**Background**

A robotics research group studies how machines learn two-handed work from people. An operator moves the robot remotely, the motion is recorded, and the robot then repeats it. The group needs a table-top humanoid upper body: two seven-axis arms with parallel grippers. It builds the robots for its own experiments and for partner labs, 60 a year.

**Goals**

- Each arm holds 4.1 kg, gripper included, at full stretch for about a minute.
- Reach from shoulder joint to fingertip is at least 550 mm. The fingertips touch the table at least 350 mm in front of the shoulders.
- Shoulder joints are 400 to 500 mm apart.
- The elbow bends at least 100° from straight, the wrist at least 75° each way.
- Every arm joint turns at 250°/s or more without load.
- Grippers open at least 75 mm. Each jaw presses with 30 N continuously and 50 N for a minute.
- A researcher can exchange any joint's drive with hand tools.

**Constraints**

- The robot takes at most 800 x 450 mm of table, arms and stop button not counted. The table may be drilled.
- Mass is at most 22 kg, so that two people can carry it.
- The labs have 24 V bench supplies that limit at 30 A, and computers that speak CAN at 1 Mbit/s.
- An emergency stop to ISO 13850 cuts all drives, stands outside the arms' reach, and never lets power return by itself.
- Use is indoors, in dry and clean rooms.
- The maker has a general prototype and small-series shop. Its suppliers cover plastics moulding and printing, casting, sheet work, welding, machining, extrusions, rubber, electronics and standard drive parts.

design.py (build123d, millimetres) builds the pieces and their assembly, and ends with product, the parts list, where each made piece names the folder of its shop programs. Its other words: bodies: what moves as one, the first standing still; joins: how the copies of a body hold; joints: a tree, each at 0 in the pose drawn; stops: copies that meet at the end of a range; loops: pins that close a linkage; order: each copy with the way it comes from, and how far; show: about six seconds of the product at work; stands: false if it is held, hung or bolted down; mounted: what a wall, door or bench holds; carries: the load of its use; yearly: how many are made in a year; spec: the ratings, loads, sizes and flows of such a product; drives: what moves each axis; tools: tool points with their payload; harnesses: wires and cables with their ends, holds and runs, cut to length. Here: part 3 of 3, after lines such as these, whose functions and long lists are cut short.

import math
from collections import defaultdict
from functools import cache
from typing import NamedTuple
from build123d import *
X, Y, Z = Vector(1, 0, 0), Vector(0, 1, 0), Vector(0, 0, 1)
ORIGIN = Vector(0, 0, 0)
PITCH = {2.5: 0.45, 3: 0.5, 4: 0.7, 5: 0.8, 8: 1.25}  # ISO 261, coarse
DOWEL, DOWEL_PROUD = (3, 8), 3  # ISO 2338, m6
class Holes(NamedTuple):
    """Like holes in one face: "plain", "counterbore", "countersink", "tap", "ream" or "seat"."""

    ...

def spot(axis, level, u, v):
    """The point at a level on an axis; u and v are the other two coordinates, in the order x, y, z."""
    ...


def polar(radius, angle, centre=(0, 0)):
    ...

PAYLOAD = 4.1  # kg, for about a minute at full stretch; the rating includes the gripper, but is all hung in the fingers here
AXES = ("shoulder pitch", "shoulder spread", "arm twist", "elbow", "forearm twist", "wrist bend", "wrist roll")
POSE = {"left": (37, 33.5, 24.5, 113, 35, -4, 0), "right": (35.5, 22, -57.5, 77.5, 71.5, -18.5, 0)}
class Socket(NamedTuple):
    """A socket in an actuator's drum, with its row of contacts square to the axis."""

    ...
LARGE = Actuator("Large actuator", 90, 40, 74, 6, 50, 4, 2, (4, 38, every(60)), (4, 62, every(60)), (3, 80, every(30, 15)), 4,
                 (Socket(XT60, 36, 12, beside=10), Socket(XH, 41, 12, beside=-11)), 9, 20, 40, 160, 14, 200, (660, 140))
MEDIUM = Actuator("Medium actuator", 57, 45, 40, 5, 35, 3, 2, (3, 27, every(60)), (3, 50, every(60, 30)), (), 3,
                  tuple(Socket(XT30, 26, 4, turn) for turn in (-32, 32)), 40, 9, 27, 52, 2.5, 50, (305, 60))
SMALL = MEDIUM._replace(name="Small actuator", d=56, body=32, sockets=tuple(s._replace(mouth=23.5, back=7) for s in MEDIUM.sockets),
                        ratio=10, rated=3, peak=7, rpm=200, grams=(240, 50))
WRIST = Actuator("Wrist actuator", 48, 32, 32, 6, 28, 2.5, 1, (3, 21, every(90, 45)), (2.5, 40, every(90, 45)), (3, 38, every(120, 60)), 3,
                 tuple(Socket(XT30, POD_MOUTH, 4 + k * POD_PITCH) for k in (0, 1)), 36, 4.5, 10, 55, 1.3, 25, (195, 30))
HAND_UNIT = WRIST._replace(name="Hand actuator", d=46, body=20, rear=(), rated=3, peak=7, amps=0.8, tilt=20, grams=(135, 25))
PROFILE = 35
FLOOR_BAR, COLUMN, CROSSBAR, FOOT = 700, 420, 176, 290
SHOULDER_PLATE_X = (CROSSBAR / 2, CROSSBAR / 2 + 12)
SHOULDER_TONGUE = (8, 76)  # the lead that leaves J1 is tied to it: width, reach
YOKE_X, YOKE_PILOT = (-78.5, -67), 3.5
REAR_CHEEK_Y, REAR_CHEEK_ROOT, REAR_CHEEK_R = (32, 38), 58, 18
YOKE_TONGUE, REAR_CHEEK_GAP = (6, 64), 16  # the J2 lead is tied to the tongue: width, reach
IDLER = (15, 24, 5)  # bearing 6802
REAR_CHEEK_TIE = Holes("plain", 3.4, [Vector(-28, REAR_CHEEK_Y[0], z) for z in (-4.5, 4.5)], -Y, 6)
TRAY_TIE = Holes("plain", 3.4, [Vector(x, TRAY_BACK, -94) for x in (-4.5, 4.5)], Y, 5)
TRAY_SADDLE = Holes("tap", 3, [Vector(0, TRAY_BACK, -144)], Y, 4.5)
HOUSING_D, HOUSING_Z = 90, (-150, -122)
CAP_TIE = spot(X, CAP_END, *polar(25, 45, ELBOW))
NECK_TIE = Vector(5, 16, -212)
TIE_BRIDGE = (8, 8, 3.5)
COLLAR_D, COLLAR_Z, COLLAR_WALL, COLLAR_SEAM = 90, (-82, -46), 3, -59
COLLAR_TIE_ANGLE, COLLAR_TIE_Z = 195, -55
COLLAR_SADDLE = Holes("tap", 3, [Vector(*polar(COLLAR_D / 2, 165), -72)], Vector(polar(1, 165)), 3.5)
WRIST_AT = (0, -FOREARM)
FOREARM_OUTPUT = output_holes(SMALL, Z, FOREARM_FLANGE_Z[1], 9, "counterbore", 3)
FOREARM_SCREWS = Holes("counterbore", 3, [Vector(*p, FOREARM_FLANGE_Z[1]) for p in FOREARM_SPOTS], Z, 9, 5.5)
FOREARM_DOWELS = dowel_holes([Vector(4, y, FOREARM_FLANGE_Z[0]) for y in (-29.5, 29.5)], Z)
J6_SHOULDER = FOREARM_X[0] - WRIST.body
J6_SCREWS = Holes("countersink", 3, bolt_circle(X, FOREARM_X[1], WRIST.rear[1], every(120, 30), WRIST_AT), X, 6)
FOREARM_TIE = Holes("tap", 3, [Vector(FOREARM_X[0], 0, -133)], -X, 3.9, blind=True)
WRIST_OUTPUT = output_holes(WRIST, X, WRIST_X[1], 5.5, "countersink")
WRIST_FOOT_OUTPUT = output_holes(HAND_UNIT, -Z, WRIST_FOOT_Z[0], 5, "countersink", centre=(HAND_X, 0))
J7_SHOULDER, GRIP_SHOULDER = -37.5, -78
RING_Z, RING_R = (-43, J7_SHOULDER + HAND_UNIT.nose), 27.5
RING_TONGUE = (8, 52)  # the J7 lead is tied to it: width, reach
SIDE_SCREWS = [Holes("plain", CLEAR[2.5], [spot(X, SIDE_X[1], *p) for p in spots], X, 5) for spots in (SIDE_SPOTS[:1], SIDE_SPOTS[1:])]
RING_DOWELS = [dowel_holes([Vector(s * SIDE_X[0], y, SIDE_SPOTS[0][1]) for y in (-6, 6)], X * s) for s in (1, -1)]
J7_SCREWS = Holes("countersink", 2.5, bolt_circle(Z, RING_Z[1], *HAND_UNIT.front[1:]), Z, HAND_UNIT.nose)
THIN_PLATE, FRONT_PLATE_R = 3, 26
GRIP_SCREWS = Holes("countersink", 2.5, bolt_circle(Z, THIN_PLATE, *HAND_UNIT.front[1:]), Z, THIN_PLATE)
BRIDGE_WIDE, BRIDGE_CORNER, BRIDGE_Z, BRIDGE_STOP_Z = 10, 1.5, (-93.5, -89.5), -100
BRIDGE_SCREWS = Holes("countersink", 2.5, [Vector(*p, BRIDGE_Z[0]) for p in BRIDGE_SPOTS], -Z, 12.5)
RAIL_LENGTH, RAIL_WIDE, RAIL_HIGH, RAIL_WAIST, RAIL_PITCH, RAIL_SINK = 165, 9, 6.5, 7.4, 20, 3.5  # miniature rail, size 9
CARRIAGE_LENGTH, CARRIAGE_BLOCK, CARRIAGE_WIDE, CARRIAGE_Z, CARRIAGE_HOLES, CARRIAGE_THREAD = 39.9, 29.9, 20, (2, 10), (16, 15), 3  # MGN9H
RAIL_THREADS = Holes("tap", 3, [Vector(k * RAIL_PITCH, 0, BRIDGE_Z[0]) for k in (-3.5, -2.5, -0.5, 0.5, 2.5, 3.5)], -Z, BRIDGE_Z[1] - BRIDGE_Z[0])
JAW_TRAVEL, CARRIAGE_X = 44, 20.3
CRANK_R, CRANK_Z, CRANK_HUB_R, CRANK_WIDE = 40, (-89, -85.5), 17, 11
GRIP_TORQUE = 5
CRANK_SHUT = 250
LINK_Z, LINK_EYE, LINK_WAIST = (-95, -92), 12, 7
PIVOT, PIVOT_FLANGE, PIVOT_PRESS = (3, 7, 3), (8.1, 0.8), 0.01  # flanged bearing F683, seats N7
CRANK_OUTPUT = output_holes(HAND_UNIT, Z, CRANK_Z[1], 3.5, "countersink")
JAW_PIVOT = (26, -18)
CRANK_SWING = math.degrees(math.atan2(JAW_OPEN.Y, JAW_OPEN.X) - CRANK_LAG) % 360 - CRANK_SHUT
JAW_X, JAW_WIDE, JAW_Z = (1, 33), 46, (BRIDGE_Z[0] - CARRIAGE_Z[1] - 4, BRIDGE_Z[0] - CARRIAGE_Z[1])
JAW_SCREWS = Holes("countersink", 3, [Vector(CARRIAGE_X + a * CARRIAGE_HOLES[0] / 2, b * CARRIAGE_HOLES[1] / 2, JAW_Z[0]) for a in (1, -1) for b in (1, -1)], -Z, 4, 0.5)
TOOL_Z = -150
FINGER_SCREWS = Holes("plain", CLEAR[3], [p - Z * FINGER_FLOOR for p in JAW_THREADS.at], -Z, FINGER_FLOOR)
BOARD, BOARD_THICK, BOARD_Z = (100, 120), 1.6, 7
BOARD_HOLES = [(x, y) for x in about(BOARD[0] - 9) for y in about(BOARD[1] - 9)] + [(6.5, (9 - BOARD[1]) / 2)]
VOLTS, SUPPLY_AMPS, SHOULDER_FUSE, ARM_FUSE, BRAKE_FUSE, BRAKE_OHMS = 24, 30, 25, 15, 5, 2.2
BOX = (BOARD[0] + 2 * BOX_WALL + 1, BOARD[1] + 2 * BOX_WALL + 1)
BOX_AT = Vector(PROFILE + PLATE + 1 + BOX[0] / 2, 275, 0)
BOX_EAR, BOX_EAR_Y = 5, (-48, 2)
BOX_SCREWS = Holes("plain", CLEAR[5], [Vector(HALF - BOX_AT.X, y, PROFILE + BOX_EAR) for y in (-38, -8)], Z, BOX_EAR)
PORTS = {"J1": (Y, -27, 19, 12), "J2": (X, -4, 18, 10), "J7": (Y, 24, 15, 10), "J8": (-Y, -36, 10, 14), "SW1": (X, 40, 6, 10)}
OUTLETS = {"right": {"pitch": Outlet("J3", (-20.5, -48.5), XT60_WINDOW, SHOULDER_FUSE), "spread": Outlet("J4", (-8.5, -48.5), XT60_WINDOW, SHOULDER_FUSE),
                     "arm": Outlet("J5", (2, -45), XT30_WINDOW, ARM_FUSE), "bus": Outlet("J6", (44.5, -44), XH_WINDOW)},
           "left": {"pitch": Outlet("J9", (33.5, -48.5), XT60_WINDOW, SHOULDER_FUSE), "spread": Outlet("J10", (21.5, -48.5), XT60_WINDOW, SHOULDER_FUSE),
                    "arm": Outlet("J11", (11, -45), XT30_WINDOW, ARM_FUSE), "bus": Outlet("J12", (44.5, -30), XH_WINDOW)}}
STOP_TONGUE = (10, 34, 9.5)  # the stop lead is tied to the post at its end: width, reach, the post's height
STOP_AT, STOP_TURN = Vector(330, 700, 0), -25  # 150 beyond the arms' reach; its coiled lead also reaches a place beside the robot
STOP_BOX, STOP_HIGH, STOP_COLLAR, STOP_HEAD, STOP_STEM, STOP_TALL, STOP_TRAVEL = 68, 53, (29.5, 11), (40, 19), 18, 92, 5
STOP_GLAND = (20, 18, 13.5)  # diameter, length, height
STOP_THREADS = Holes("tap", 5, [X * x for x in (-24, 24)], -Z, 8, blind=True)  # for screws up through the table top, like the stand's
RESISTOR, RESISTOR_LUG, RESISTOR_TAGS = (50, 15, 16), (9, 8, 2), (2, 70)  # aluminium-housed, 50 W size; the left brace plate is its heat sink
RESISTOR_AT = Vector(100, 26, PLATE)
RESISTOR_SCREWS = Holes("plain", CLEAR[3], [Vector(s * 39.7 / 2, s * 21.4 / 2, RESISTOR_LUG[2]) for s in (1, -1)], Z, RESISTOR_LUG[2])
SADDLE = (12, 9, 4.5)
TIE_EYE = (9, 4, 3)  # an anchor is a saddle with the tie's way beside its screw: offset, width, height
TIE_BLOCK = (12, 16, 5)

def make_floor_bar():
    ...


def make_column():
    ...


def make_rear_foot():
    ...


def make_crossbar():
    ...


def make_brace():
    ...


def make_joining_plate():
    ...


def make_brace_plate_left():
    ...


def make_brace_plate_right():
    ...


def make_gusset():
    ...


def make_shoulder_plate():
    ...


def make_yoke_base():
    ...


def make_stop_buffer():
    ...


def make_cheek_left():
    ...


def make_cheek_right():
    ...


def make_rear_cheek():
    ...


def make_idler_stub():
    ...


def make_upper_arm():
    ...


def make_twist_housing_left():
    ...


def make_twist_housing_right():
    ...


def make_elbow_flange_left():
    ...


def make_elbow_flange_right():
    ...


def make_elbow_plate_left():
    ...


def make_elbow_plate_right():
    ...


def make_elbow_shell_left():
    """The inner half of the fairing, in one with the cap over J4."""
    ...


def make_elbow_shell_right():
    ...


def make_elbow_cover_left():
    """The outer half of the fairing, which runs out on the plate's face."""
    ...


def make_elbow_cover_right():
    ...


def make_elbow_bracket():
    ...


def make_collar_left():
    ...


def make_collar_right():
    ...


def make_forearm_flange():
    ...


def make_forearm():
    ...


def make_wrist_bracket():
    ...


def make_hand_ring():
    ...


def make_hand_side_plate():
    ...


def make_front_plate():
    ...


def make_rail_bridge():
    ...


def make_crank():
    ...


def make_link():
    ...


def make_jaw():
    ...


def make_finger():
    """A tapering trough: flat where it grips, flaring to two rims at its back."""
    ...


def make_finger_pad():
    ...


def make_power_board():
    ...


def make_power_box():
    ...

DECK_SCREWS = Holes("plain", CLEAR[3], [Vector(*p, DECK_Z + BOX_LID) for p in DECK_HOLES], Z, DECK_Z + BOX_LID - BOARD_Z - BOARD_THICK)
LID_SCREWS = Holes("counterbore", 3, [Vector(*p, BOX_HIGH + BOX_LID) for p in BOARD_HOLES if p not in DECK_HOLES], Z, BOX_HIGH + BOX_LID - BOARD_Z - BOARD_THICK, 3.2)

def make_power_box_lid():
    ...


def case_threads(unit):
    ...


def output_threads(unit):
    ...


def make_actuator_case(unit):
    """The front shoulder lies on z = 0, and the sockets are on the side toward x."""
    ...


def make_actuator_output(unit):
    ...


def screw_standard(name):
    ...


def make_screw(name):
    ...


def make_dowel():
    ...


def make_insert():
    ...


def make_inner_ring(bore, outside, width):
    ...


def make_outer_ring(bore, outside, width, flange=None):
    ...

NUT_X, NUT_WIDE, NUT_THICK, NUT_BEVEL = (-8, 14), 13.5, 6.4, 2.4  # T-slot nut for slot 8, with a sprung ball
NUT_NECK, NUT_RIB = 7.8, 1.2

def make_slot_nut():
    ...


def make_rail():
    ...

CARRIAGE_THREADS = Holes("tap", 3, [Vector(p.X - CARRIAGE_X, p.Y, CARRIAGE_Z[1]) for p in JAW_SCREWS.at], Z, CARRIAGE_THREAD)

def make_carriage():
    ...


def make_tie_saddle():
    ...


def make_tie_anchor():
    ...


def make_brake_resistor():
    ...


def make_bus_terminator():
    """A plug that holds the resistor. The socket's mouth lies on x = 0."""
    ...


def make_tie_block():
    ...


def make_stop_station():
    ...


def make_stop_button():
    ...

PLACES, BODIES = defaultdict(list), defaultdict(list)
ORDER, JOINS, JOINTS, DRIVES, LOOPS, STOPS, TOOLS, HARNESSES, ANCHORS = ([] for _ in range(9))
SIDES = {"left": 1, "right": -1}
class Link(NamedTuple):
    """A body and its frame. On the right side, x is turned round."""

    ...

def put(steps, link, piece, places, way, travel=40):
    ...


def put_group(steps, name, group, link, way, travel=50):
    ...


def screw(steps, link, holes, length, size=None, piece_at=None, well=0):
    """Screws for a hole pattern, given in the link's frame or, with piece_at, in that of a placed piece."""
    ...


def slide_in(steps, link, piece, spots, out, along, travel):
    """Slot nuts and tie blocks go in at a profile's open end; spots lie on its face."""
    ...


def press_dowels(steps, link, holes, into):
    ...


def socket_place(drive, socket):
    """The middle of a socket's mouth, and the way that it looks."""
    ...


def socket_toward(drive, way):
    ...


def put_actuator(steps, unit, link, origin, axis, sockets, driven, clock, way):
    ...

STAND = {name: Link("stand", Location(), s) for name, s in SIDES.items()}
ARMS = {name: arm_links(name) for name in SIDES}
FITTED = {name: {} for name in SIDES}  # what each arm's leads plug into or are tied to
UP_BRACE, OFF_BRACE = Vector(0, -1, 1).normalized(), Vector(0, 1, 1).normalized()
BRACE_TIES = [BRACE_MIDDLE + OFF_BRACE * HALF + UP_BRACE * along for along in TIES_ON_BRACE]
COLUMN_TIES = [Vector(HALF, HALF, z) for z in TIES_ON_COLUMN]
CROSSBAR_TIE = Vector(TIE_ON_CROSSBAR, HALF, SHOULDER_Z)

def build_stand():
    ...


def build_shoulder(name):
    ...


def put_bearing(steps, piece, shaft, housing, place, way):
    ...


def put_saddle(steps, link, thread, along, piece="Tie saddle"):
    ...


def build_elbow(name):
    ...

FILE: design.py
def build_forearm(name):
    forearm, wrist = ARMS[name][5:7]
    fitted, channel = FITTED[name], []
    press_dowels(channel, forearm, FOREARM_DOWELS[0], *put(channel, forearm, "Forearm", [forearm.at()], X))
    put(channel, forearm, "Forearm flange", [forearm.at()], Z)
    screw(channel, forearm, FOREARM_SCREWS, 10)
    put_group(ORDER, f"{name} forearm", channel, forearm, -Z, 25)
    screw(ORDER, forearm, FOREARM_OUTPUT[2], 10)
    fitted["forearm tie"] = put_saddle(ORDER, forearm, FOREARM_TIE, Z, "Tie anchor")
    fitted[6] = put_actuator(ORDER, WRIST, forearm, spot(X, J6_SHOULDER, *WRIST_AT), -X, Z, wrist, Y, -X)
    screw(ORDER, forearm, J6_SCREWS, 12)


def build_hand(name):
    wrist, hand = ARMS[name][6:]
    fitted, steps, crank, sockets = FITTED[name], [], hand._replace(body=f"{name} crank"), Y * -hand.side
    fitted["ring"], = put(steps, hand, "Hand ring", [hand.at()], Z)
    fitted[7] = put_actuator(steps, HAND_UNIT, hand, Z * J7_SHOULDER, Z, sockets, wrist, X, -Z)
    screw(steps, hand, J7_SCREWS, 12)
    for tight, _ in RING_DOWELS:
        press_dowels(steps, hand, tight, fitted["ring"])
        put(steps, hand, "Hand side plate", [hand.at(x=tight.out)], tight.out)
        for holes, length in zip(SIDE_SCREWS, (12, 8)):
            screw(steps, hand, holes, length, 2.5, hand.at(x=tight.out))
    put(steps, wrist, "Wrist bracket", [wrist.at()], Z)
    screw(steps, wrist, WRIST_FOOT_OUTPUT[2], 10)
    drive, front = [], hand.at(Z * GRIP_SHOULDER, -Z, X)
    put(drive, hand, "Front plate", [front], Z)
    fitted[8] = put_actuator(drive, HAND_UNIT, hand, Z * GRIP_SHOULDER, -Z, sockets, crank, polar(1, CRANK_SHUT), Z)
    screw(drive, hand, GRIP_SCREWS, 8, piece_at=front)
    put_group(steps, f"{name} gripper drive", drive, hand, -Z)
    mouth, _ = socket_place(fitted[8], socket_toward(fitted[8], Z))
    terminator, = put(steps, hand, "Bus terminator", [hand.at(mouth, -Z, sockets)], sockets, 15)
    JOINS.append([terminator, fitted[8].case, "press"])  # its sprung contacts grip in the socket
    turned = crank.at(x=polar(1, CRANK_SHUT))
    put(steps, crank, "Crank", [turned], -Z)
    screw(steps, crank, CRANK_OUTPUT[2], 8, piece_at=turned)
    bridge, = put(steps, hand, "Rail bridge", [hand.at()], -Z)
    screw(steps, hand, BRIDGE_SCREWS, 20)

    jaws = {s: hand._replace(body=f"{name} {word} jaw") for s, word in ((1, "outer"), (-1, "inner"))}
    carriages = {s: jaw.copy("Carriage", jaw.at((s * CARRIAGE_X, 0, BRIDGE_Z[0]), -Z, X)) for s, jaw in jaws.items()}
    steps.append({"put": [hand.copy("Rail", hand.at(Z * BRIDGE_Z[0], -Z, X)), *carriages.values()], "from": hand.way(-Z), "travel": 20})
    middle = [p for p in RAIL_THREADS.at if abs(p.X) < CARRIAGE_LENGTH]
    for spots in ([p for p in RAIL_THREADS.at if p not in middle], middle):
        screw(steps, hand, RAIL_THREADS._replace(at=spots, sink=RAIL_SINK - RAIL_HIGH), 6)
    steps[-1]["aside"] = {carriage: hand.way(X * s) * JAW_TRAVEL / 2 for s, carriage in carriages.items()}
    JOINTS.append({"name": f"{name} gripper", "type": "hinge", "on": hand.body, "moves": crank.body, "at": hand.point(Z * CRANK_Z[1]),
                   "axis": hand.way(Z) * hand.side, "range": [0, CRANK_SWING]})
    pads = []
    for s, jaw in jaws.items():
        link, side = jaw._replace(body=jaw.body.replace("jaw", "link")), []
        crank_pin, jaw_pin = (Vector(s * x, s * y, LINK_Z[0]) for x, y in (polar(CRANK_R, CRANK_SHUT), JAW_PIVOT))
        bar, = put(side, link, "Link", [link.at(crank_pin, Z, jaw_pin - crank_pin)], Z)
        heads = crank.at(crank_pin - Z * PIVOT_FLANGE[1], -Z), jaw.at(jaw_pin + Z * (THIN_PLATE + PIVOT_FLANGE[1]))
        for shaft, head, out in zip((crank, jaw), heads, (-Z, Z)):  # the flanges lie toward the screws' heads
            JOINS.append([put_bearing(side, "Pivot bearing", shaft, link, head * Rot(180, 0, 0), hand.way(out))[1], bar, "press"])
        put(side, jaw, "Jaw", [jaw.at(x=X * s)], -Z)
        put(side, jaw, "Cap screw M3x10", heads[1:], Z)
        put_group(steps, jaw.body, side, hand, -Z)
        put(steps, crank, "Cap screw M3x10", heads[:1], -Z)
        screw(steps, jaw, JAW_SCREWS, 6, piece_at=jaw.at(x=X * s))
        tip = []
        finger, = put(tip, jaw, "Finger", [jaw.at(x=X * s)], -Z)
        pads += put(tip, jaw, "Finger pad", [jaw.at(ORIGIN, X * s, Z)], X * -s)
        put_group(steps, jaw.body + " finger", tip, hand, X * s)
        screw(steps, jaw, FINGER_SCREWS, 8, 3, jaw.at(x=X * s), well=20)
        JOINS.append([pads[-1], finger, "glue"])
        JOINTS.append({"name": jaw.body, "type": "slide", "on": hand.body, "moves": jaw.body, "at": hand.point((s * CARRIAGE_X, 0, JAW_Z[1])),
                       "axis": hand.way(X * s), "range": [0, JAW_TRAVEL]})
        JOINTS.append({"name": link.body, "type": "hinge", "on": crank.body, "moves": link.body, "at": hand.point(crank_pin), "axis": hand.way(Z)})
        LOOPS.append({"between": [link.body, jaw.body], "at": hand.point(jaw_pin), "axis": hand.way(Z)})
        STOPS.append({"joint": jaw.body, "at": JAW_TRAVEL, "between": [carriages[s], bridge]})
    STOPS.append({"joint": f"{name} gripper", "at": 0, "between": pads})
    put_group(ORDER, f"{name} hand", steps, wrist, -X, 30)
    screw(ORDER, wrist, WRIST_OUTPUT[2], 10)
    TOOLS.append({"on": bridge, "at": hand.point(Z * TOOL_Z), "payload_kg": PAYLOAD})
    for number, joint in enumerate(AXES + ("gripper",), 1):
        unit, case, output = fitted[number][:3]
        DRIVES.append({"joint": f"{name} {joint}", "by": [output, case] if joint == "wrist roll" else [case, output],
                       "rated": unit.rated, "peak": unit.peak, "speed": 6 * unit.rpm, "brake": False})


BOX_LINK = Link("stand", Pos(BOX_AT))
RESISTOR_LINK = Link("stand", STAND["left"].at(X * PROFILE, X, Y) * Pos(RESISTOR_AT))
STOP_LINK = Link("stand", Pos(STOP_AT) * Rot(0, 0, STOP_TURN))


def build_power_box():
    middle, steps = STAND["left"], []
    slide_in(ORDER, middle, "Slot nut", [p + BOX_AT - Z * BOX_EAR for p in BOX_SCREWS.at], Z, Y, FOOT / 2)
    box, = put(steps, BOX_LINK, "Power box", [BOX_LINK.at()], Z)
    inserts = put(steps, BOX_LINK, "Insert M3", [BOX_LINK.at((*p, BOARD_Z)) for p in BOARD_HOLES], Z)
    put(steps, BOX_LINK, "Power board", [BOX_LINK.at(Z * BOARD_Z)], Z)
    put(steps, BOX_LINK, "Power box lid", [BOX_LINK.at()], Z)
    screw(steps, BOX_LINK, LID_SCREWS, 30)
    screw(steps, BOX_LINK, DECK_SCREWS, 12, 3)
    put_group(ORDER, "power box", steps, middle, Z)
    screw(ORDER, BOX_LINK, BOX_SCREWS, 12, 5)
    JOINS.extend([insert, box, "press"] for insert in inserts)  # knurled, and set with heat
    put(ORDER, RESISTOR_LINK, "Brake resistor", [RESISTOR_LINK.at()], Z)
    screw(ORDER, RESISTOR_LINK, RESISTOR_SCREWS, 6, 3)
    station = [STOP_LINK.copy("Stop station", STOP_LINK.at()), STOP_LINK._replace(body="stop button").copy("Stop button", STOP_LINK.at())]
    ORDER.append({"put": station, "from": Z, "travel": 30})
    JOINTS.append({"name": "emergency stop", "type": "slide", "on": "stand", "moves": "stop button", "at": STOP_AT + Z * STOP_HIGH, "axis": -Z,
                   "range": [0, STOP_TRAVEL], "holds_by": station})


build_stand()
for arm_name in SIDES:
    for build in (build_shoulder, build_elbow, build_forearm, build_hand):
        build(arm_name)
build_power_box()


# ================================================================ wiring
# Supply: 24 V from a bench unit that limits at 30 A, to the power board's inlet J1 (XT60), and through two 40 A relays in series to one rail.
#   The computer holds each arm to a mean of 15 A. Each arm has three fused branches, which bear their drives' whole current without that limit:
#   pitch (J3, J9) and spread (J4, J10), one large drive each: 14 A at rated output and 28 A at peak, on XT60 (30 A) and AWG14 silicone (29 A).
#     The 25 A fuse runs at 56%, and passes the peak for minutes.
#   arm (J5, J11): twist, elbow and forearm take 2.5 A each at rated output, the wrist 1.3 A and both hand units 0.8 A: 10.4 A, on a 15 A fuse,
#     XT30 (15 A, 30 A for a minute), AWG16 silicone (21 A) to drive 3 and AWG18 (16 A) beyond. Any one at its peak makes 15.4 A at most.
# Braking: above 26.5 V the board's chopper puts the brake resistor across the rail (brake lead, J8, 5 A time-lag fuse): 320 W in pulses.
# Drives: each actuator holds its motor's driver and both encoders, and has no brake or fan. A large one has a supply socket and a bus socket
#   with a way in and a way out. The others have two like sockets in parallel: the feed reaches drives 1 to 3, leads 3-4 to 7-8 the rest.
# Bus: one CAN bus of eight nodes for each arm, 1 Mbit/s on a twisted pair, from the computer's adapter at J2, which shares ground, through
#   J6 and J12. It ends in 120 ohms in the adapter, and in the terminator in the gripper's second socket.
# Stop: each of the button's two closed contacts (stop lead, J7, 0.5 A fuse) lies in the coil of one relay, and either cuts all drives.
#   Both also lie in the coil of a self-holding relay, so power stays off until the reset button is pressed and let go with the rail dead.
#   That only brings the supply back: the drives wake without torque, until the computer enables them.
#   No joint has a brake, so without power the arms fall and the jaws let go: keep the table under them clear, and lay the forearms
#   on it before switching off. The column is too low for the arms to hang; the joints are zeroed against their stops.
TRUNK_R, FEED_R, BRANCH_R, LEAD_R = 5.7, 4.7, 3.3, 2.8  # half the bundle's diameter: up to J1, to J2, to J3, and beyond
BRAID = "white braid"
STOP_CORES = (("CONTROL", "brown"), ("STOP_A", "white"), ("STOP_B", "black"), ("GND", "blue"))


def plug(drive, socket, leaves=None):
    """A plug in a socket, or in the one that lies toward a side; with leaves, an angled plug."""
    socket = socket if isinstance(socket, Socket) else socket_toward(drive, socket)
    link, (mouth, out) = drive.link, socket_place(drive, socket)
    end = {"on": drive.case, "by": socket.plug, "at": link.point(mouth), "out": link.way(out), "row": link.way(drive.axis).cross(link.way(out))}
    return end if leaves is None else end | {"exit": link.way(leaves)}


def tie(copy, link, at, along):
    return {"tie": copy, "at": link.point(at), "along": link.way(along)}


def led(link, *points):
    return [link.point(p) for p in points]


def supply(net, source, sink, gauge, amps):
    """The supply between two XT plugs. On each, contact 1 lies on the keyed side and is minus; contact 2 is plus."""
    return [[net, f"{source}.2", f"{sink}.2", f"AWG{gauge} silicone red", amps], ["GND", f"{source}.1", f"{sink}.1", f"AWG{gauge} silicone black", amps]]


def can_pair(name, source, sink, leaves=3, arrives=3):
    """The bus between two plugs, on the pin given for each and the one after it."""
    return [[f"{name.upper()}_CAN_{line}", f"{source}.{leaves + k}", f"{sink}.{arrives + k}", f"AWG22 silicone twisted pair {colour}", 0.05]
            for k, (line, colour) in enumerate((("H", "yellow"), ("L", "green")))]


def covered(*via):
    return {"via": list(via), "cover": BRAID}


def wire_feed(name):
    top, yoke, upper, *_ = ARMS[name]
    fitted, stand, s, outlets = FITTED[name], STAND[name], SIDES[name], OUTLETS[name]
    ends = {word: {"board": "Power board-1", "ref": outlet.ref, "keyed": "label"} for word, outlet in outlets.items()}
    power, bus = LARGE.sockets
    ends |= {"in1": plug(fitted[1], power), "bus1": plug(fitted[1], bus), "in2": plug(fitted[2], power), "bus2": plug(fitted[2], bus),
             "in3": plug(fitted[3], X, Z)}
    for number in (2, 3):  # plugged in while the drive still stands free
        ends[f"in{number}"]["after"] = fitted[number].case
    spots = [(p, OFF_BRACE, UP_BRACE) for p in BRACE_TIES] + [(p, Y, Z) for p in COLUMN_TIES] + [(CROSSBAR_TIE, Y, X)]
    holds = {word: tie(copy, stand, p + out * (TIE_BLOCK[2] + TRUNK_R), along)
             for word, copy, (p, out, along) in zip(("brace", "low", "high", "beam"), fitted["ties"], spots)}
    holds |= {"fork": {"at": BOX_AT + (outlets["spread"].at[0] - 5, -75, 95), "along": UP_BRACE},
              "plate": tie(fitted["shoulder plate"], top, (SHOULDER_PLATE_X[0] - FEED_R, SHOULDER_TONGUE[1] - 5, 0), Y),
              "yoke": tie(fitted["yoke base"], yoke, (YOKE_X[1] + FEED_R, YOKE_TONGUE[1] - 6, 0), Y),
              "cheek": tie(fitted["rear cheek"], yoke, (REAR_CHEEK_TIE.at[0].X, REAR_CHEEK_Y[1] + BRANCH_R, 0), X),
              "tray": tie(fitted["tray"], upper, (0, HOUSING_D / 2 - BRANCH_R, TRAY_TIE.at[0].Z), Z)}
    runs = [*(covered(word, length, "fork") for word, length in zip(outlets, (75, 75, 80, 108 - 7 * s))),
            covered("fork", 148 - 2 * s, "brace", 170, "low", 91, "high", 115, "beam", 116, *led(top, (82, 50, 22 * s), (100, 78, 22 * s)), "in1"),
            covered("beam", 95, *led(top, (82, 48, -20 * s), (100, 62, -20 * s)), "bus1"),
            covered("beam", 59, "plate", 390, *led(top, (85, 140, -20), (130, 185, -65)), *led(yoke, (-62, 135, 0)), "yoke", 85, *led(yoke, (-62, 5, 10 * s)), "in2"),
            covered("yoke", 90, *led(yoke, (-60, 5, -11 * s)), "bus2"),
            covered("yoke", 48, *led(yoke, (-56, 43, 1)), "cheek", 145, *led(upper, (0, 48, -30), (0, 42, -65)), "tray", 54, "in3")]
    wires = [wire for word, sink, gauge, amps in (("pitch", "in1", 14, LARGE.amps), ("spread", "in2", 14, LARGE.amps), ("arm", "in3", 16, amps_from(name, 3)))
             for wire in supply(f"{name}_{word}".upper(), word, sink, gauge, amps)]
    wires += can_pair(name, "bus", "bus1", 1, 1) + can_pair(name, "bus1", "bus2", arrives=1) + can_pair(name, "bus2", "in3")
    HARNESSES.append({"name": f"{name} feed", "ends": ends, "holds": holds, "runs": runs, "wires": wires})


def amps_from(name, number):
    """What a drive and all beyond it take at their rated output."""
    return round(sum(FITTED[name][n].unit.amps for n in range(number, 9)), 1)


def wire_arm(name):
    upper, elbow, collar, forearm, _, hand = ARMS[name][2:]
    fitted, s = FITTED[name], SIDES[name]

    def lead(number, leaves, arrives, holds, *run):
        HARNESSES.append({"name": f"{name} lead {number}-{number + 1}", "holds": holds, "runs": [covered("from", *run, "to")],
                          "ends": {"from": plug(fitted[number], leaves), "to": plug(fitted[number + 1], *arrives)},
                          "wires": supply(name.upper() + "_ARM", "from", "to", 18, amps_from(name, number + 1)) + can_pair(name, "from", "to")})

    lead(3, Y, (-Z, X), {"arm": tie(fitted["tray saddle"], upper, TRAY_SADDLE.at[0] + Y * (SADDLE[2] + LEAD_R), Z),
                      "neck": tie(fitted["shell"], elbow, NECK_TIE + Y * (TIE_BRIDGE[2] + LEAD_R), Z)},
         44, "arm", 122, "neck", 90, *led(elbow, (3, 35, -245), (1, 38, -270)))
    lead(4, Z, (Y, -Z), {"cap": tie(fitted["shell"], elbow, CAP_TIE - X * (TIE_BRIDGE[2] + LEAD_R), Y + Z),
                         "collar": tie(fitted["collar"], collar, (*polar(COLLAR_D / 2 - COLLAR_WALL - LEAD_R, COLLAR_TIE_ANGLE), COLLAR_TIE_Z), Z)},
         55, *led(elbow, (-24, 42, -240), (-33, 32, -236)), "cap", 82, *led(collar, (-38, -5, -25)), "collar", 85, *led(collar, (-37, 4, -70), (-20, 30, -71)))
    coming, going = (FOREARM_TIE.at[0] + (-SADDLE[2] - LEAD_R, way * (LEAD_R + 0.1), -TIE_EYE[0]) for way in (s, -s))  # side by side in one tie
    lead(5, -X, (X,), {"collar": tie(fitted["collar saddle"], collar, COLLAR_SADDLE.at[0] + COLLAR_SADDLE.out * (SADDLE[2] + LEAD_R), Z),
                       "wrist": tie(fitted["forearm tie"], forearm, coming, Z)},
         35, "collar", 118, "wrist", 16.6)
    lead(6, -X, (Z,), {"wrist": tie(fitted["forearm tie"], forearm, going, Z),
                       "hand": tie(fitted["ring"], hand, (0, s * (4 - RING_TONGUE[1]), RING_Z[0] - LEAD_R - 0.7), Y)},
         16.6, "wrist", 310, *led(forearm, (-20, -4 * s, -114), (-58, -12 * s, -155), (-56, -56 * s, -216), (-18, -84 * s, -243)), "hand", 9.6)
    lead(7, -Z, (-Z,), {}, 54, *led(hand, (0, -60 * s, -61)))


def wire_box():
    def tag(end):
        return {"on": "Brake resistor-1", "by": "solder", "at": RESISTOR_LINK.point((end * (RESISTOR_TAGS[1] / 2 - 2), 0, (RESISTOR[2] + RESISTOR_TAGS[0]) / 2)), "out": X}

    HARNESSES.append({"name": "brake lead", "ends": {"board": {"board": "Power board-1", "ref": "J8"}, "near": tag(1), "far": tag(-1)},
                      "holds": {"fork": {"at": BOX_AT + (PORTS["J8"][1] + 6, -BOX[1] / 2 - 60, 16), "along": -Y}},
                      "runs": [covered("board", 60, "fork", 29, "near"), covered("fork", 100, "far")],
                      "wires": [["BRAKE_PLUS", "board.2", "far.1", "AWG18 silicone red", 5], ["BRAKE_MINUS", "board.1", "near.1", "AWG18 silicone blue", 5]]})
    post = (PORTS["J7"][1], BOX[1] / 2 + STOP_TONGUE[1] - TIE_BRIDGE[0] / 2, STOP_TONGUE[2] + 2.5)
    coil = [(42 * math.cos(math.radians(a)), -235 - 115 * math.sin(math.radians(a)), 3 + (a - 135) / 65) for a in range(135, 946, 30)]
    HARNESSES.append({"name": "stop lead", "holds": {"post": tie("Power box-1", BOX_LINK, post, Y)},
                      "runs": [["board", 30, "post"], {"via": ["post", 1366, *led(STOP_LINK, *coil), "button"], "dressed": True}],
                      "ends": {"button": {"on": "Stop station-1", "by": "lead", "out": STOP_LINK.way(-Y),
                                          "at": STOP_LINK.point((0, -STOP_BOX / 2 - STOP_GLAND[1], STOP_GLAND[2]))},
                               "board": {"board": "Power board-1", "ref": "J7"}},
                      "cables": [{"kind": "4x0.25 cable", "d": 4.8, "from": "button", "to": "board",
                                  "cores": [[net, str(pin), str(pin), colour, 0.1] for pin, (net, colour) in enumerate(STOP_CORES, 1)]}]})


for arm_name in SIDES:
    wire_feed(arm_name)
    wire_arm(arm_name)
wire_box()


def copies(name, piece):
    return [place * piece for place in PLACES[name]]


if __name__ == "__main__":
    assembly = Compound(children=[
        *copies("Floor bar", make_floor_bar()),  # Floor bar
        *copies("Column", make_column()),  # Column
        *copies("Rear foot", make_rear_foot()),  # Rear foot
        *copies("Slot nut", make_slot_nut()),  # Slot nut
        *copies("Tie block", make_tie_block()),  # Tie block
        *copies("Brace", make_brace()),  # Brace
        *copies("Brace plate left", make_brace_plate_left()),  # Brace plate left
        *copies("Gusset", make_gusset()),  # Gusset
        *copies("Brace plate right", make_brace_plate_right()),  # Brace plate right
        *copies("Crossbar", make_crossbar()),  # Crossbar
        *copies("Shoulder plate", make_shoulder_plate()),  # Shoulder plate
        *copies("Large actuator case", make_actuator_case(LARGE)),  # Large actuator case
        *copies("Large actuator output", make_actuator_output(LARGE)),  # Large actuator output
        *copies("Joining plate", make_joining_plate()),  # Joining plate
        *copies("Yoke base", make_yoke_base()),  # Yoke base
        *copies("Cheek left", make_cheek_left()),  # Cheek left
        *copies("Upper arm", make_upper_arm()),  # Upper arm
        *copies("Idler stub", make_idler_stub()),  # Idler stub
        *copies("Twist housing left", make_twist_housing_left()),  # Twist housing left
        *copies("Medium actuator case", make_actuator_case(MEDIUM)),  # Medium actuator case
        *copies("Medium actuator output", make_actuator_output(MEDIUM)),  # Medium actuator output
        *copies("Tie saddle", make_tie_saddle()),  # Tie saddle
        *copies("Rear cheek", make_rear_cheek()),  # Rear cheek
        *copies("Idler bearing inner ring", make_inner_ring(*IDLER)),  # Idler bearing inner ring
        *copies("Idler bearing outer ring", make_outer_ring(*IDLER)),  # Idler bearing outer ring
        *copies("Stop buffer", make_stop_buffer()),  # Stop buffer
        *copies("Dowel", make_dowel()),  # Dowel
        *copies("Elbow plate left", make_elbow_plate_left()),  # Elbow plate left
        *copies("Elbow flange left", make_elbow_flange_left()),  # Elbow flange left
        *copies("Elbow cover left", make_elbow_cover_left()),  # Elbow cover left
        *copies("Insert M3", make_insert()),  # Insert M3
        *copies("Elbow shell left", make_elbow_shell_left()),  # Elbow shell left
        *copies("Elbow bracket", make_elbow_bracket()),  # Elbow bracket
        *copies("Collar left", make_collar_left()),  # Collar left
        *copies("Small actuator case", make_actuator_case(SMALL)),  # Small actuator case
        *copies("Small actuator output", make_actuator_output(SMALL)),  # Small actuator output
        *copies("Forearm", make_forearm()),  # Forearm
        *copies("Forearm flange", make_forearm_flange()),  # Forearm flange
        *copies("Tie anchor", make_tie_anchor()),  # Tie anchor
        *copies("Wrist actuator case", make_actuator_case(WRIST)),  # Wrist actuator case
        *copies("Wrist actuator output", make_actuator_output(WRIST)),  # Wrist actuator output
        *copies("Hand actuator case", make_actuator_case(HAND_UNIT)),  # Hand actuator case
        *copies("Hand actuator output", make_actuator_output(HAND_UNIT)),  # Hand actuator output
        *copies("Hand ring", make_hand_ring()),  # Hand ring
        *copies("Hand side plate", make_hand_side_plate()),  # Hand side plate
        *copies("Wrist bracket", make_wrist_bracket()),  # Wrist bracket
        *copies("Front plate", make_front_plate()),  # Front plate
        *copies("Crank", make_crank()),  # Crank
        *copies("Rail bridge", make_rail_bridge()),  # Rail bridge
        *copies("Carriage", make_carriage()),  # Carriage
        *copies("Rail", make_rail()),  # Rail
        *copies("Link", make_link()),  # Link
        *copies("Pivot bearing inner ring", make_inner_ring(*PIVOT)),  # Pivot bearing inner ring
        *copies("Pivot bearing outer ring", make_outer_ring(*PIVOT, PIVOT_FLANGE)),  # Pivot bearing outer ring
        *copies("Jaw", make_jaw()),  # Jaw
        *copies("Finger", make_finger()),  # Finger
        *copies("Finger pad", make_finger_pad()),  # Finger pad
        *copies("Cheek right", make_cheek_right()),  # Cheek right
        *copies("Twist housing right", make_twist_housing_right()),  # Twist housing right
        *copies("Elbow plate right", make_elbow_plate_right()),  # Elbow plate right
        *copies("Elbow flange right", make_elbow_flange_right()),  # Elbow flange right
        *copies("Elbow cover right", make_elbow_cover_right()),  # Elbow cover right
        *copies("Elbow shell right", make_elbow_shell_right()),  # Elbow shell right
        *copies("Collar right", make_collar_right()),  # Collar right
        *copies("Power box", make_power_box()),  # Power box
        *copies("Power board", make_power_board()),  # Power board
        *copies("Power box lid", make_power_box_lid()),  # Power box lid
        *copies("Brake resistor", make_brake_resistor()),  # Brake resistor
        *copies("Bus terminator", make_bus_terminator()),  # Bus terminator
        *copies("Stop station", make_stop_station()),  # Stop station
        *copies("Stop button", make_stop_button()),  # Stop button
        *copies("Button screw M8x20", make_screw("Button screw M8x20")),  # Button screw M8x20
        *copies("Cap screw M2.5x12", make_screw("Cap screw M2.5x12")),  # Cap screw M2.5x12
        *copies("Cap screw M2.5x8", make_screw("Cap screw M2.5x8")),  # Cap screw M2.5x8
        *copies("Cap screw M3x10", make_screw("Cap screw M3x10")),  # Cap screw M3x10
        *copies("Cap screw M3x12", make_screw("Cap screw M3x12")),  # Cap screw M3x12
        *copies("Cap screw M3x16", make_screw("Cap screw M3x16")),  # Cap screw M3x16
        *copies("Cap screw M3x30", make_screw("Cap screw M3x30")),  # Cap screw M3x30
        *copies("Cap screw M3x6", make_screw("Cap screw M3x6")),  # Cap screw M3x6
        *copies("Cap screw M3x8", make_screw("Cap screw M3x8")),  # Cap screw M3x8
        *copies("Cap screw M4x10", make_screw("Cap screw M4x10")),  # Cap screw M4x10
        *copies("Cap screw M4x12", make_screw("Cap screw M4x12")),  # Cap screw M4x12
        *copies("Cap screw M4x40", make_screw("Cap screw M4x40")),  # Cap screw M4x40
        *copies("Cap screw M4x6", make_screw("Cap screw M4x6")),  # Cap screw M4x6
        *copies("Cap screw M5x12", make_screw("Cap screw M5x12")),  # Cap screw M5x12
        *copies("Cap screw M5x16", make_screw("Cap screw M5x16")),  # Cap screw M5x16
        *copies("Countersunk screw M2.5x12", make_screw("Countersunk screw M2.5x12")),  # Countersunk screw M2.5x12
        *copies("Countersunk screw M2.5x20", make_screw("Countersunk screw M2.5x20")),  # Countersunk screw M2.5x20
        *copies("Countersunk screw M2.5x8", make_screw("Countersunk screw M2.5x8")),  # Countersunk screw M2.5x8
        *copies("Countersunk screw M3x10", make_screw("Countersunk screw M3x10")),  # Countersunk screw M3x10
        *copies("Countersunk screw M3x12", make_screw("Countersunk screw M3x12")),  # Countersunk screw M3x12
        *copies("Countersunk screw M3x6", make_screw("Countersunk screw M3x6")),  # Countersunk screw M3x6
        *copies("Countersunk screw M3x8", make_screw("Countersunk screw M3x8")),  # Countersunk screw M3x8
        *copies("Countersunk screw M5x12", make_screw("Countersunk screw M5x12")),  # Countersunk screw M5x12
        *copies("Countersunk screw M5x16", make_screw("Countersunk screw M5x16")),  # Countersunk screw M5x16
        *copies("Countersunk screw M8x25", make_screw("Countersunk screw M8x25")),  # Countersunk screw M8x25
    ])

ANODISED, NYLON, CASE = "#d6d6d4 anodised", "#d6d6d4 plastic", "#cfcfcd anodised"  # clear anodised, a matt light grey


def made(material, finish, *names):
    return {name: {"folder": name.lower().replace(" ", "_"), "material": material, "finish": finish} for name in names}


def threads(*patterns):
    return [{"male": False, "d": h.size, "pitch": PITCH[h.size], "from": p, "to": p - h.out * h.depth} for h in patterns for p in h.at]


def actuator_pieces(unit):
    bought = (f"joint actuator {unit.d} x {unit.body + unit.face}, {VOLTS} V, planetary {unit.ratio}:1, {unit.rated} N m rated, {unit.peak} N m peak, {unit.rpm} rpm, "
              f"case and flange h8, with crossed-roller output bearing for {unit.tilt} N m of tilt, two 14 bit encoders and CAN driver")
    return {f"{unit.name} {part}": {"bought": bought, "material": "aluminium", "finish": CASE, "grams": grams, "threads": threads(*holes(unit))}
            for part, grams, holes in zip(("case", "output"), unit.grams, (case_threads, output_threads))}


def reach(**poses):
    move = {}
    for name, (*angles, opening) in poses.items():
        move |= {f"{name} {axis}": angle - drawn for axis, angle, drawn in zip(AXES, angles, POSE[name])}
        move[f"{name} gripper"] = opening * CRANK_SWING
    return move


RAIL_UNIT = f"profile rail miniature 9, {RAIL_LENGTH} long, with two long carriages MGN9H, 2.55 kN, static pitching and yawing moment 18.6 N m"
STOP_UNIT = "emergency stop station 68 x 68, 40 mm latching head, 2 NC, 24 V 3 A, with gland, lead and two M5 threaded bushes in its floor"
product = {
    "name": "Two-arm research robot",
    "yearly": 60,
    "pieces": {
        **made("aluminium 6063-T6", ANODISED, "Floor bar", "Column", "Rear foot", "Crossbar", "Brace"),
        **made("aluminium 5052-H32", ANODISED, "Joining plate", "Brace plate left", "Brace plate right"),
        **made("aluminium 6061-T6", ANODISED, "Gusset", "Shoulder plate", "Yoke base", "Cheek left", "Cheek right", "Rear cheek", "Upper arm",
               "Twist housing left", "Twist housing right", "Elbow flange left", "Elbow flange right", "Elbow plate left", "Elbow plate right",
               "Elbow bracket", "Collar left", "Collar right", "Forearm flange", "Forearm", "Hand ring", "Hand side plate",
               "Front plate", "Link", "Jaw"),
        **made("aluminium 7075-T6", ANODISED, "Wrist bracket", "Rail bridge", "Crank"),
        **made("stainless steel 303", "stainless steel", "Idler stub"),
        **made("PA12", NYLON, "Elbow shell left", "Elbow shell right", "Elbow cover left", "Elbow cover right", "Finger", "Power box", "Power box lid"),
        **made("rubber NBR", "grey rubber", "Finger pad", "Stop buffer"),
        **made("FR4", "green plastic", "Power board"),
        **{name: piece for unit in (LARGE, MEDIUM, SMALL, WRIST, HAND_UNIT) for name, piece in actuator_pieces(unit).items()},
        **{name: {"bought": screw_standard(name), "finish": "zinc steel"} for name in PLACES if " screw " in name},
        **{f"Idler bearing {ring} ring": {"bought": "BEARING 6802"} for ring in ("inner", "outer")},
        **{f"Pivot bearing {ring} ring": {"bought": "flanged ball bearing F683ZZ, 3 x 7 x 3", "material": "bearing steel", "finish": "ground steel", "grams": grams}
           for ring, grams in (("inner", 0.15), ("outer", 0.4))},
        "Dowel": {"bought": f"ISO2338 {DOWEL[0]}x{DOWEL[1]}"},
        "Insert M3": {"bought": "INSERT M3x4"},
        "Slot nut": {"bought": "T-slot nut for profile, slot 8, M5, drop-in with ball, steel", "material": "mild steel", "finish": "zinc steel", "grams": 14.3,
                     "threads": threads(Holes("tap", 5, [Z * NUT_RIB], Z, NUT_THICK + NUT_RIB))},
        "Rail": {"bought": RAIL_UNIT, "material": "bearing steel", "finish": "ground steel", "grams": 63},
        "Carriage": {"bought": RAIL_UNIT, "material": "bearing steel", "finish": "ground steel", "grams": 26, "threads": threads(CARRIAGE_THREADS)},
        "Tie saddle": {"bought": "cable tie saddle 12 x 9 for an M3 screw, nylon", "material": "PA6", "finish": NYLON, "grams": 0.5},
        "Tie anchor": {"bought": "cable tie anchor 17.5 x 9 for an M3 screw, nylon", "material": "PA6", "finish": NYLON, "grams": 0.5},
        "Tie block": {"bought": "cable tie clip for slot 8, nylon", "material": "PA6", "finish": NYLON, "grams": 1.4},
        "Brake resistor": {"bought": f"wirewound resistor {BRAKE_OHMS} ohms in an aluminium housing, size HS50", "material": "aluminium", "finish": CASE, "grams": 32},
        "Bus terminator": {"bought": "CAN terminator, 120 ohms across the two signal pins of an XT30 2+2 plug", "material": "PA6", "finish": NYLON, "grams": 1},
        "Stop station": {"bought": STOP_UNIT, "material": "ABS", "finish": "yellow plastic", "grams": 120, "threads": threads(STOP_THREADS)},
        "Stop button": {"bought": STOP_UNIT, "material": "PA6", "finish": "red plastic", "grams": 14},
    },
    "bodies": BODIES,
    "joins": JOINS,
    "joints": JOINTS,
    "loops": LOOPS,
    "stops": STOPS,
    "drives": DRIVES,  # full payload at full stretch asks more than rated and less than peak torque of J1 to J6
    "tools": TOOLS,
    "harnesses": HARNESSES,
    "order": ORDER,
    "stands": False,  # screwed down to the table
    "mounted": ["Floor bar-1", "Rear foot-1", "Rear foot-2", "Stop station-1", *ANCHORS],
    "carries": [{"on": [f"Finger-{n}", f"Finger-{n + 1}"], "newtons": round(9.81 * PAYLOAD)} for n in (1, 3)],
    "spec": {"grams": 2 * 5500 + 6000, "volts": VOLTS,  # two arms of 5.5 kg; the stand's 6 kg and the grip's 30 N, 50 N for a minute, are estimates
             "work": [{"drive": f"{name} gripper", "by": "motor", "out": f"{name} outer jaw", "travel": JAW_TRAVEL, "newtons": newtons, "rated": 1000 * torque}
                      for name in SIDES for newtons, torque in ((30, HAND_UNIT.rated), (50, GRIP_TORQUE))]},
    "show": [
        {"move": reach(left=(10, 15, 0, 75, 0, 0, 0, 1), right=(10, 15, 0, 75, 0, 0, 0, 1)), "seconds": 1.2},
        {"move": reach(left=(15, 5, -15, 55, 0, -30, 60, 1), right=(15, 5, -15, 55, 0, -30, 60, 1)), "seconds": 0.9},
        {"move": {f"{name} gripper": 0.3 * CRANK_SWING for name in SIDES}, "seconds": 0.5},
        {"move": reach(left=(50, 15, -35, 85, 60, 30, -45, 0.3), right=(50, 15, -35, 85, 60, 30, -45, 0.3)), "seconds": 1.2},
        {"move": reach(left=(90, 95, 20, 35, -45, -70, 0, 1), right=(90, 95, 20, 35, -45, -70, 0, 1)), "seconds": 1.4},
        {"move": reach(left=(*POSE["left"], 0), right=(*POSE["right"], 0)), "seconds": 1.4},
    ],
}
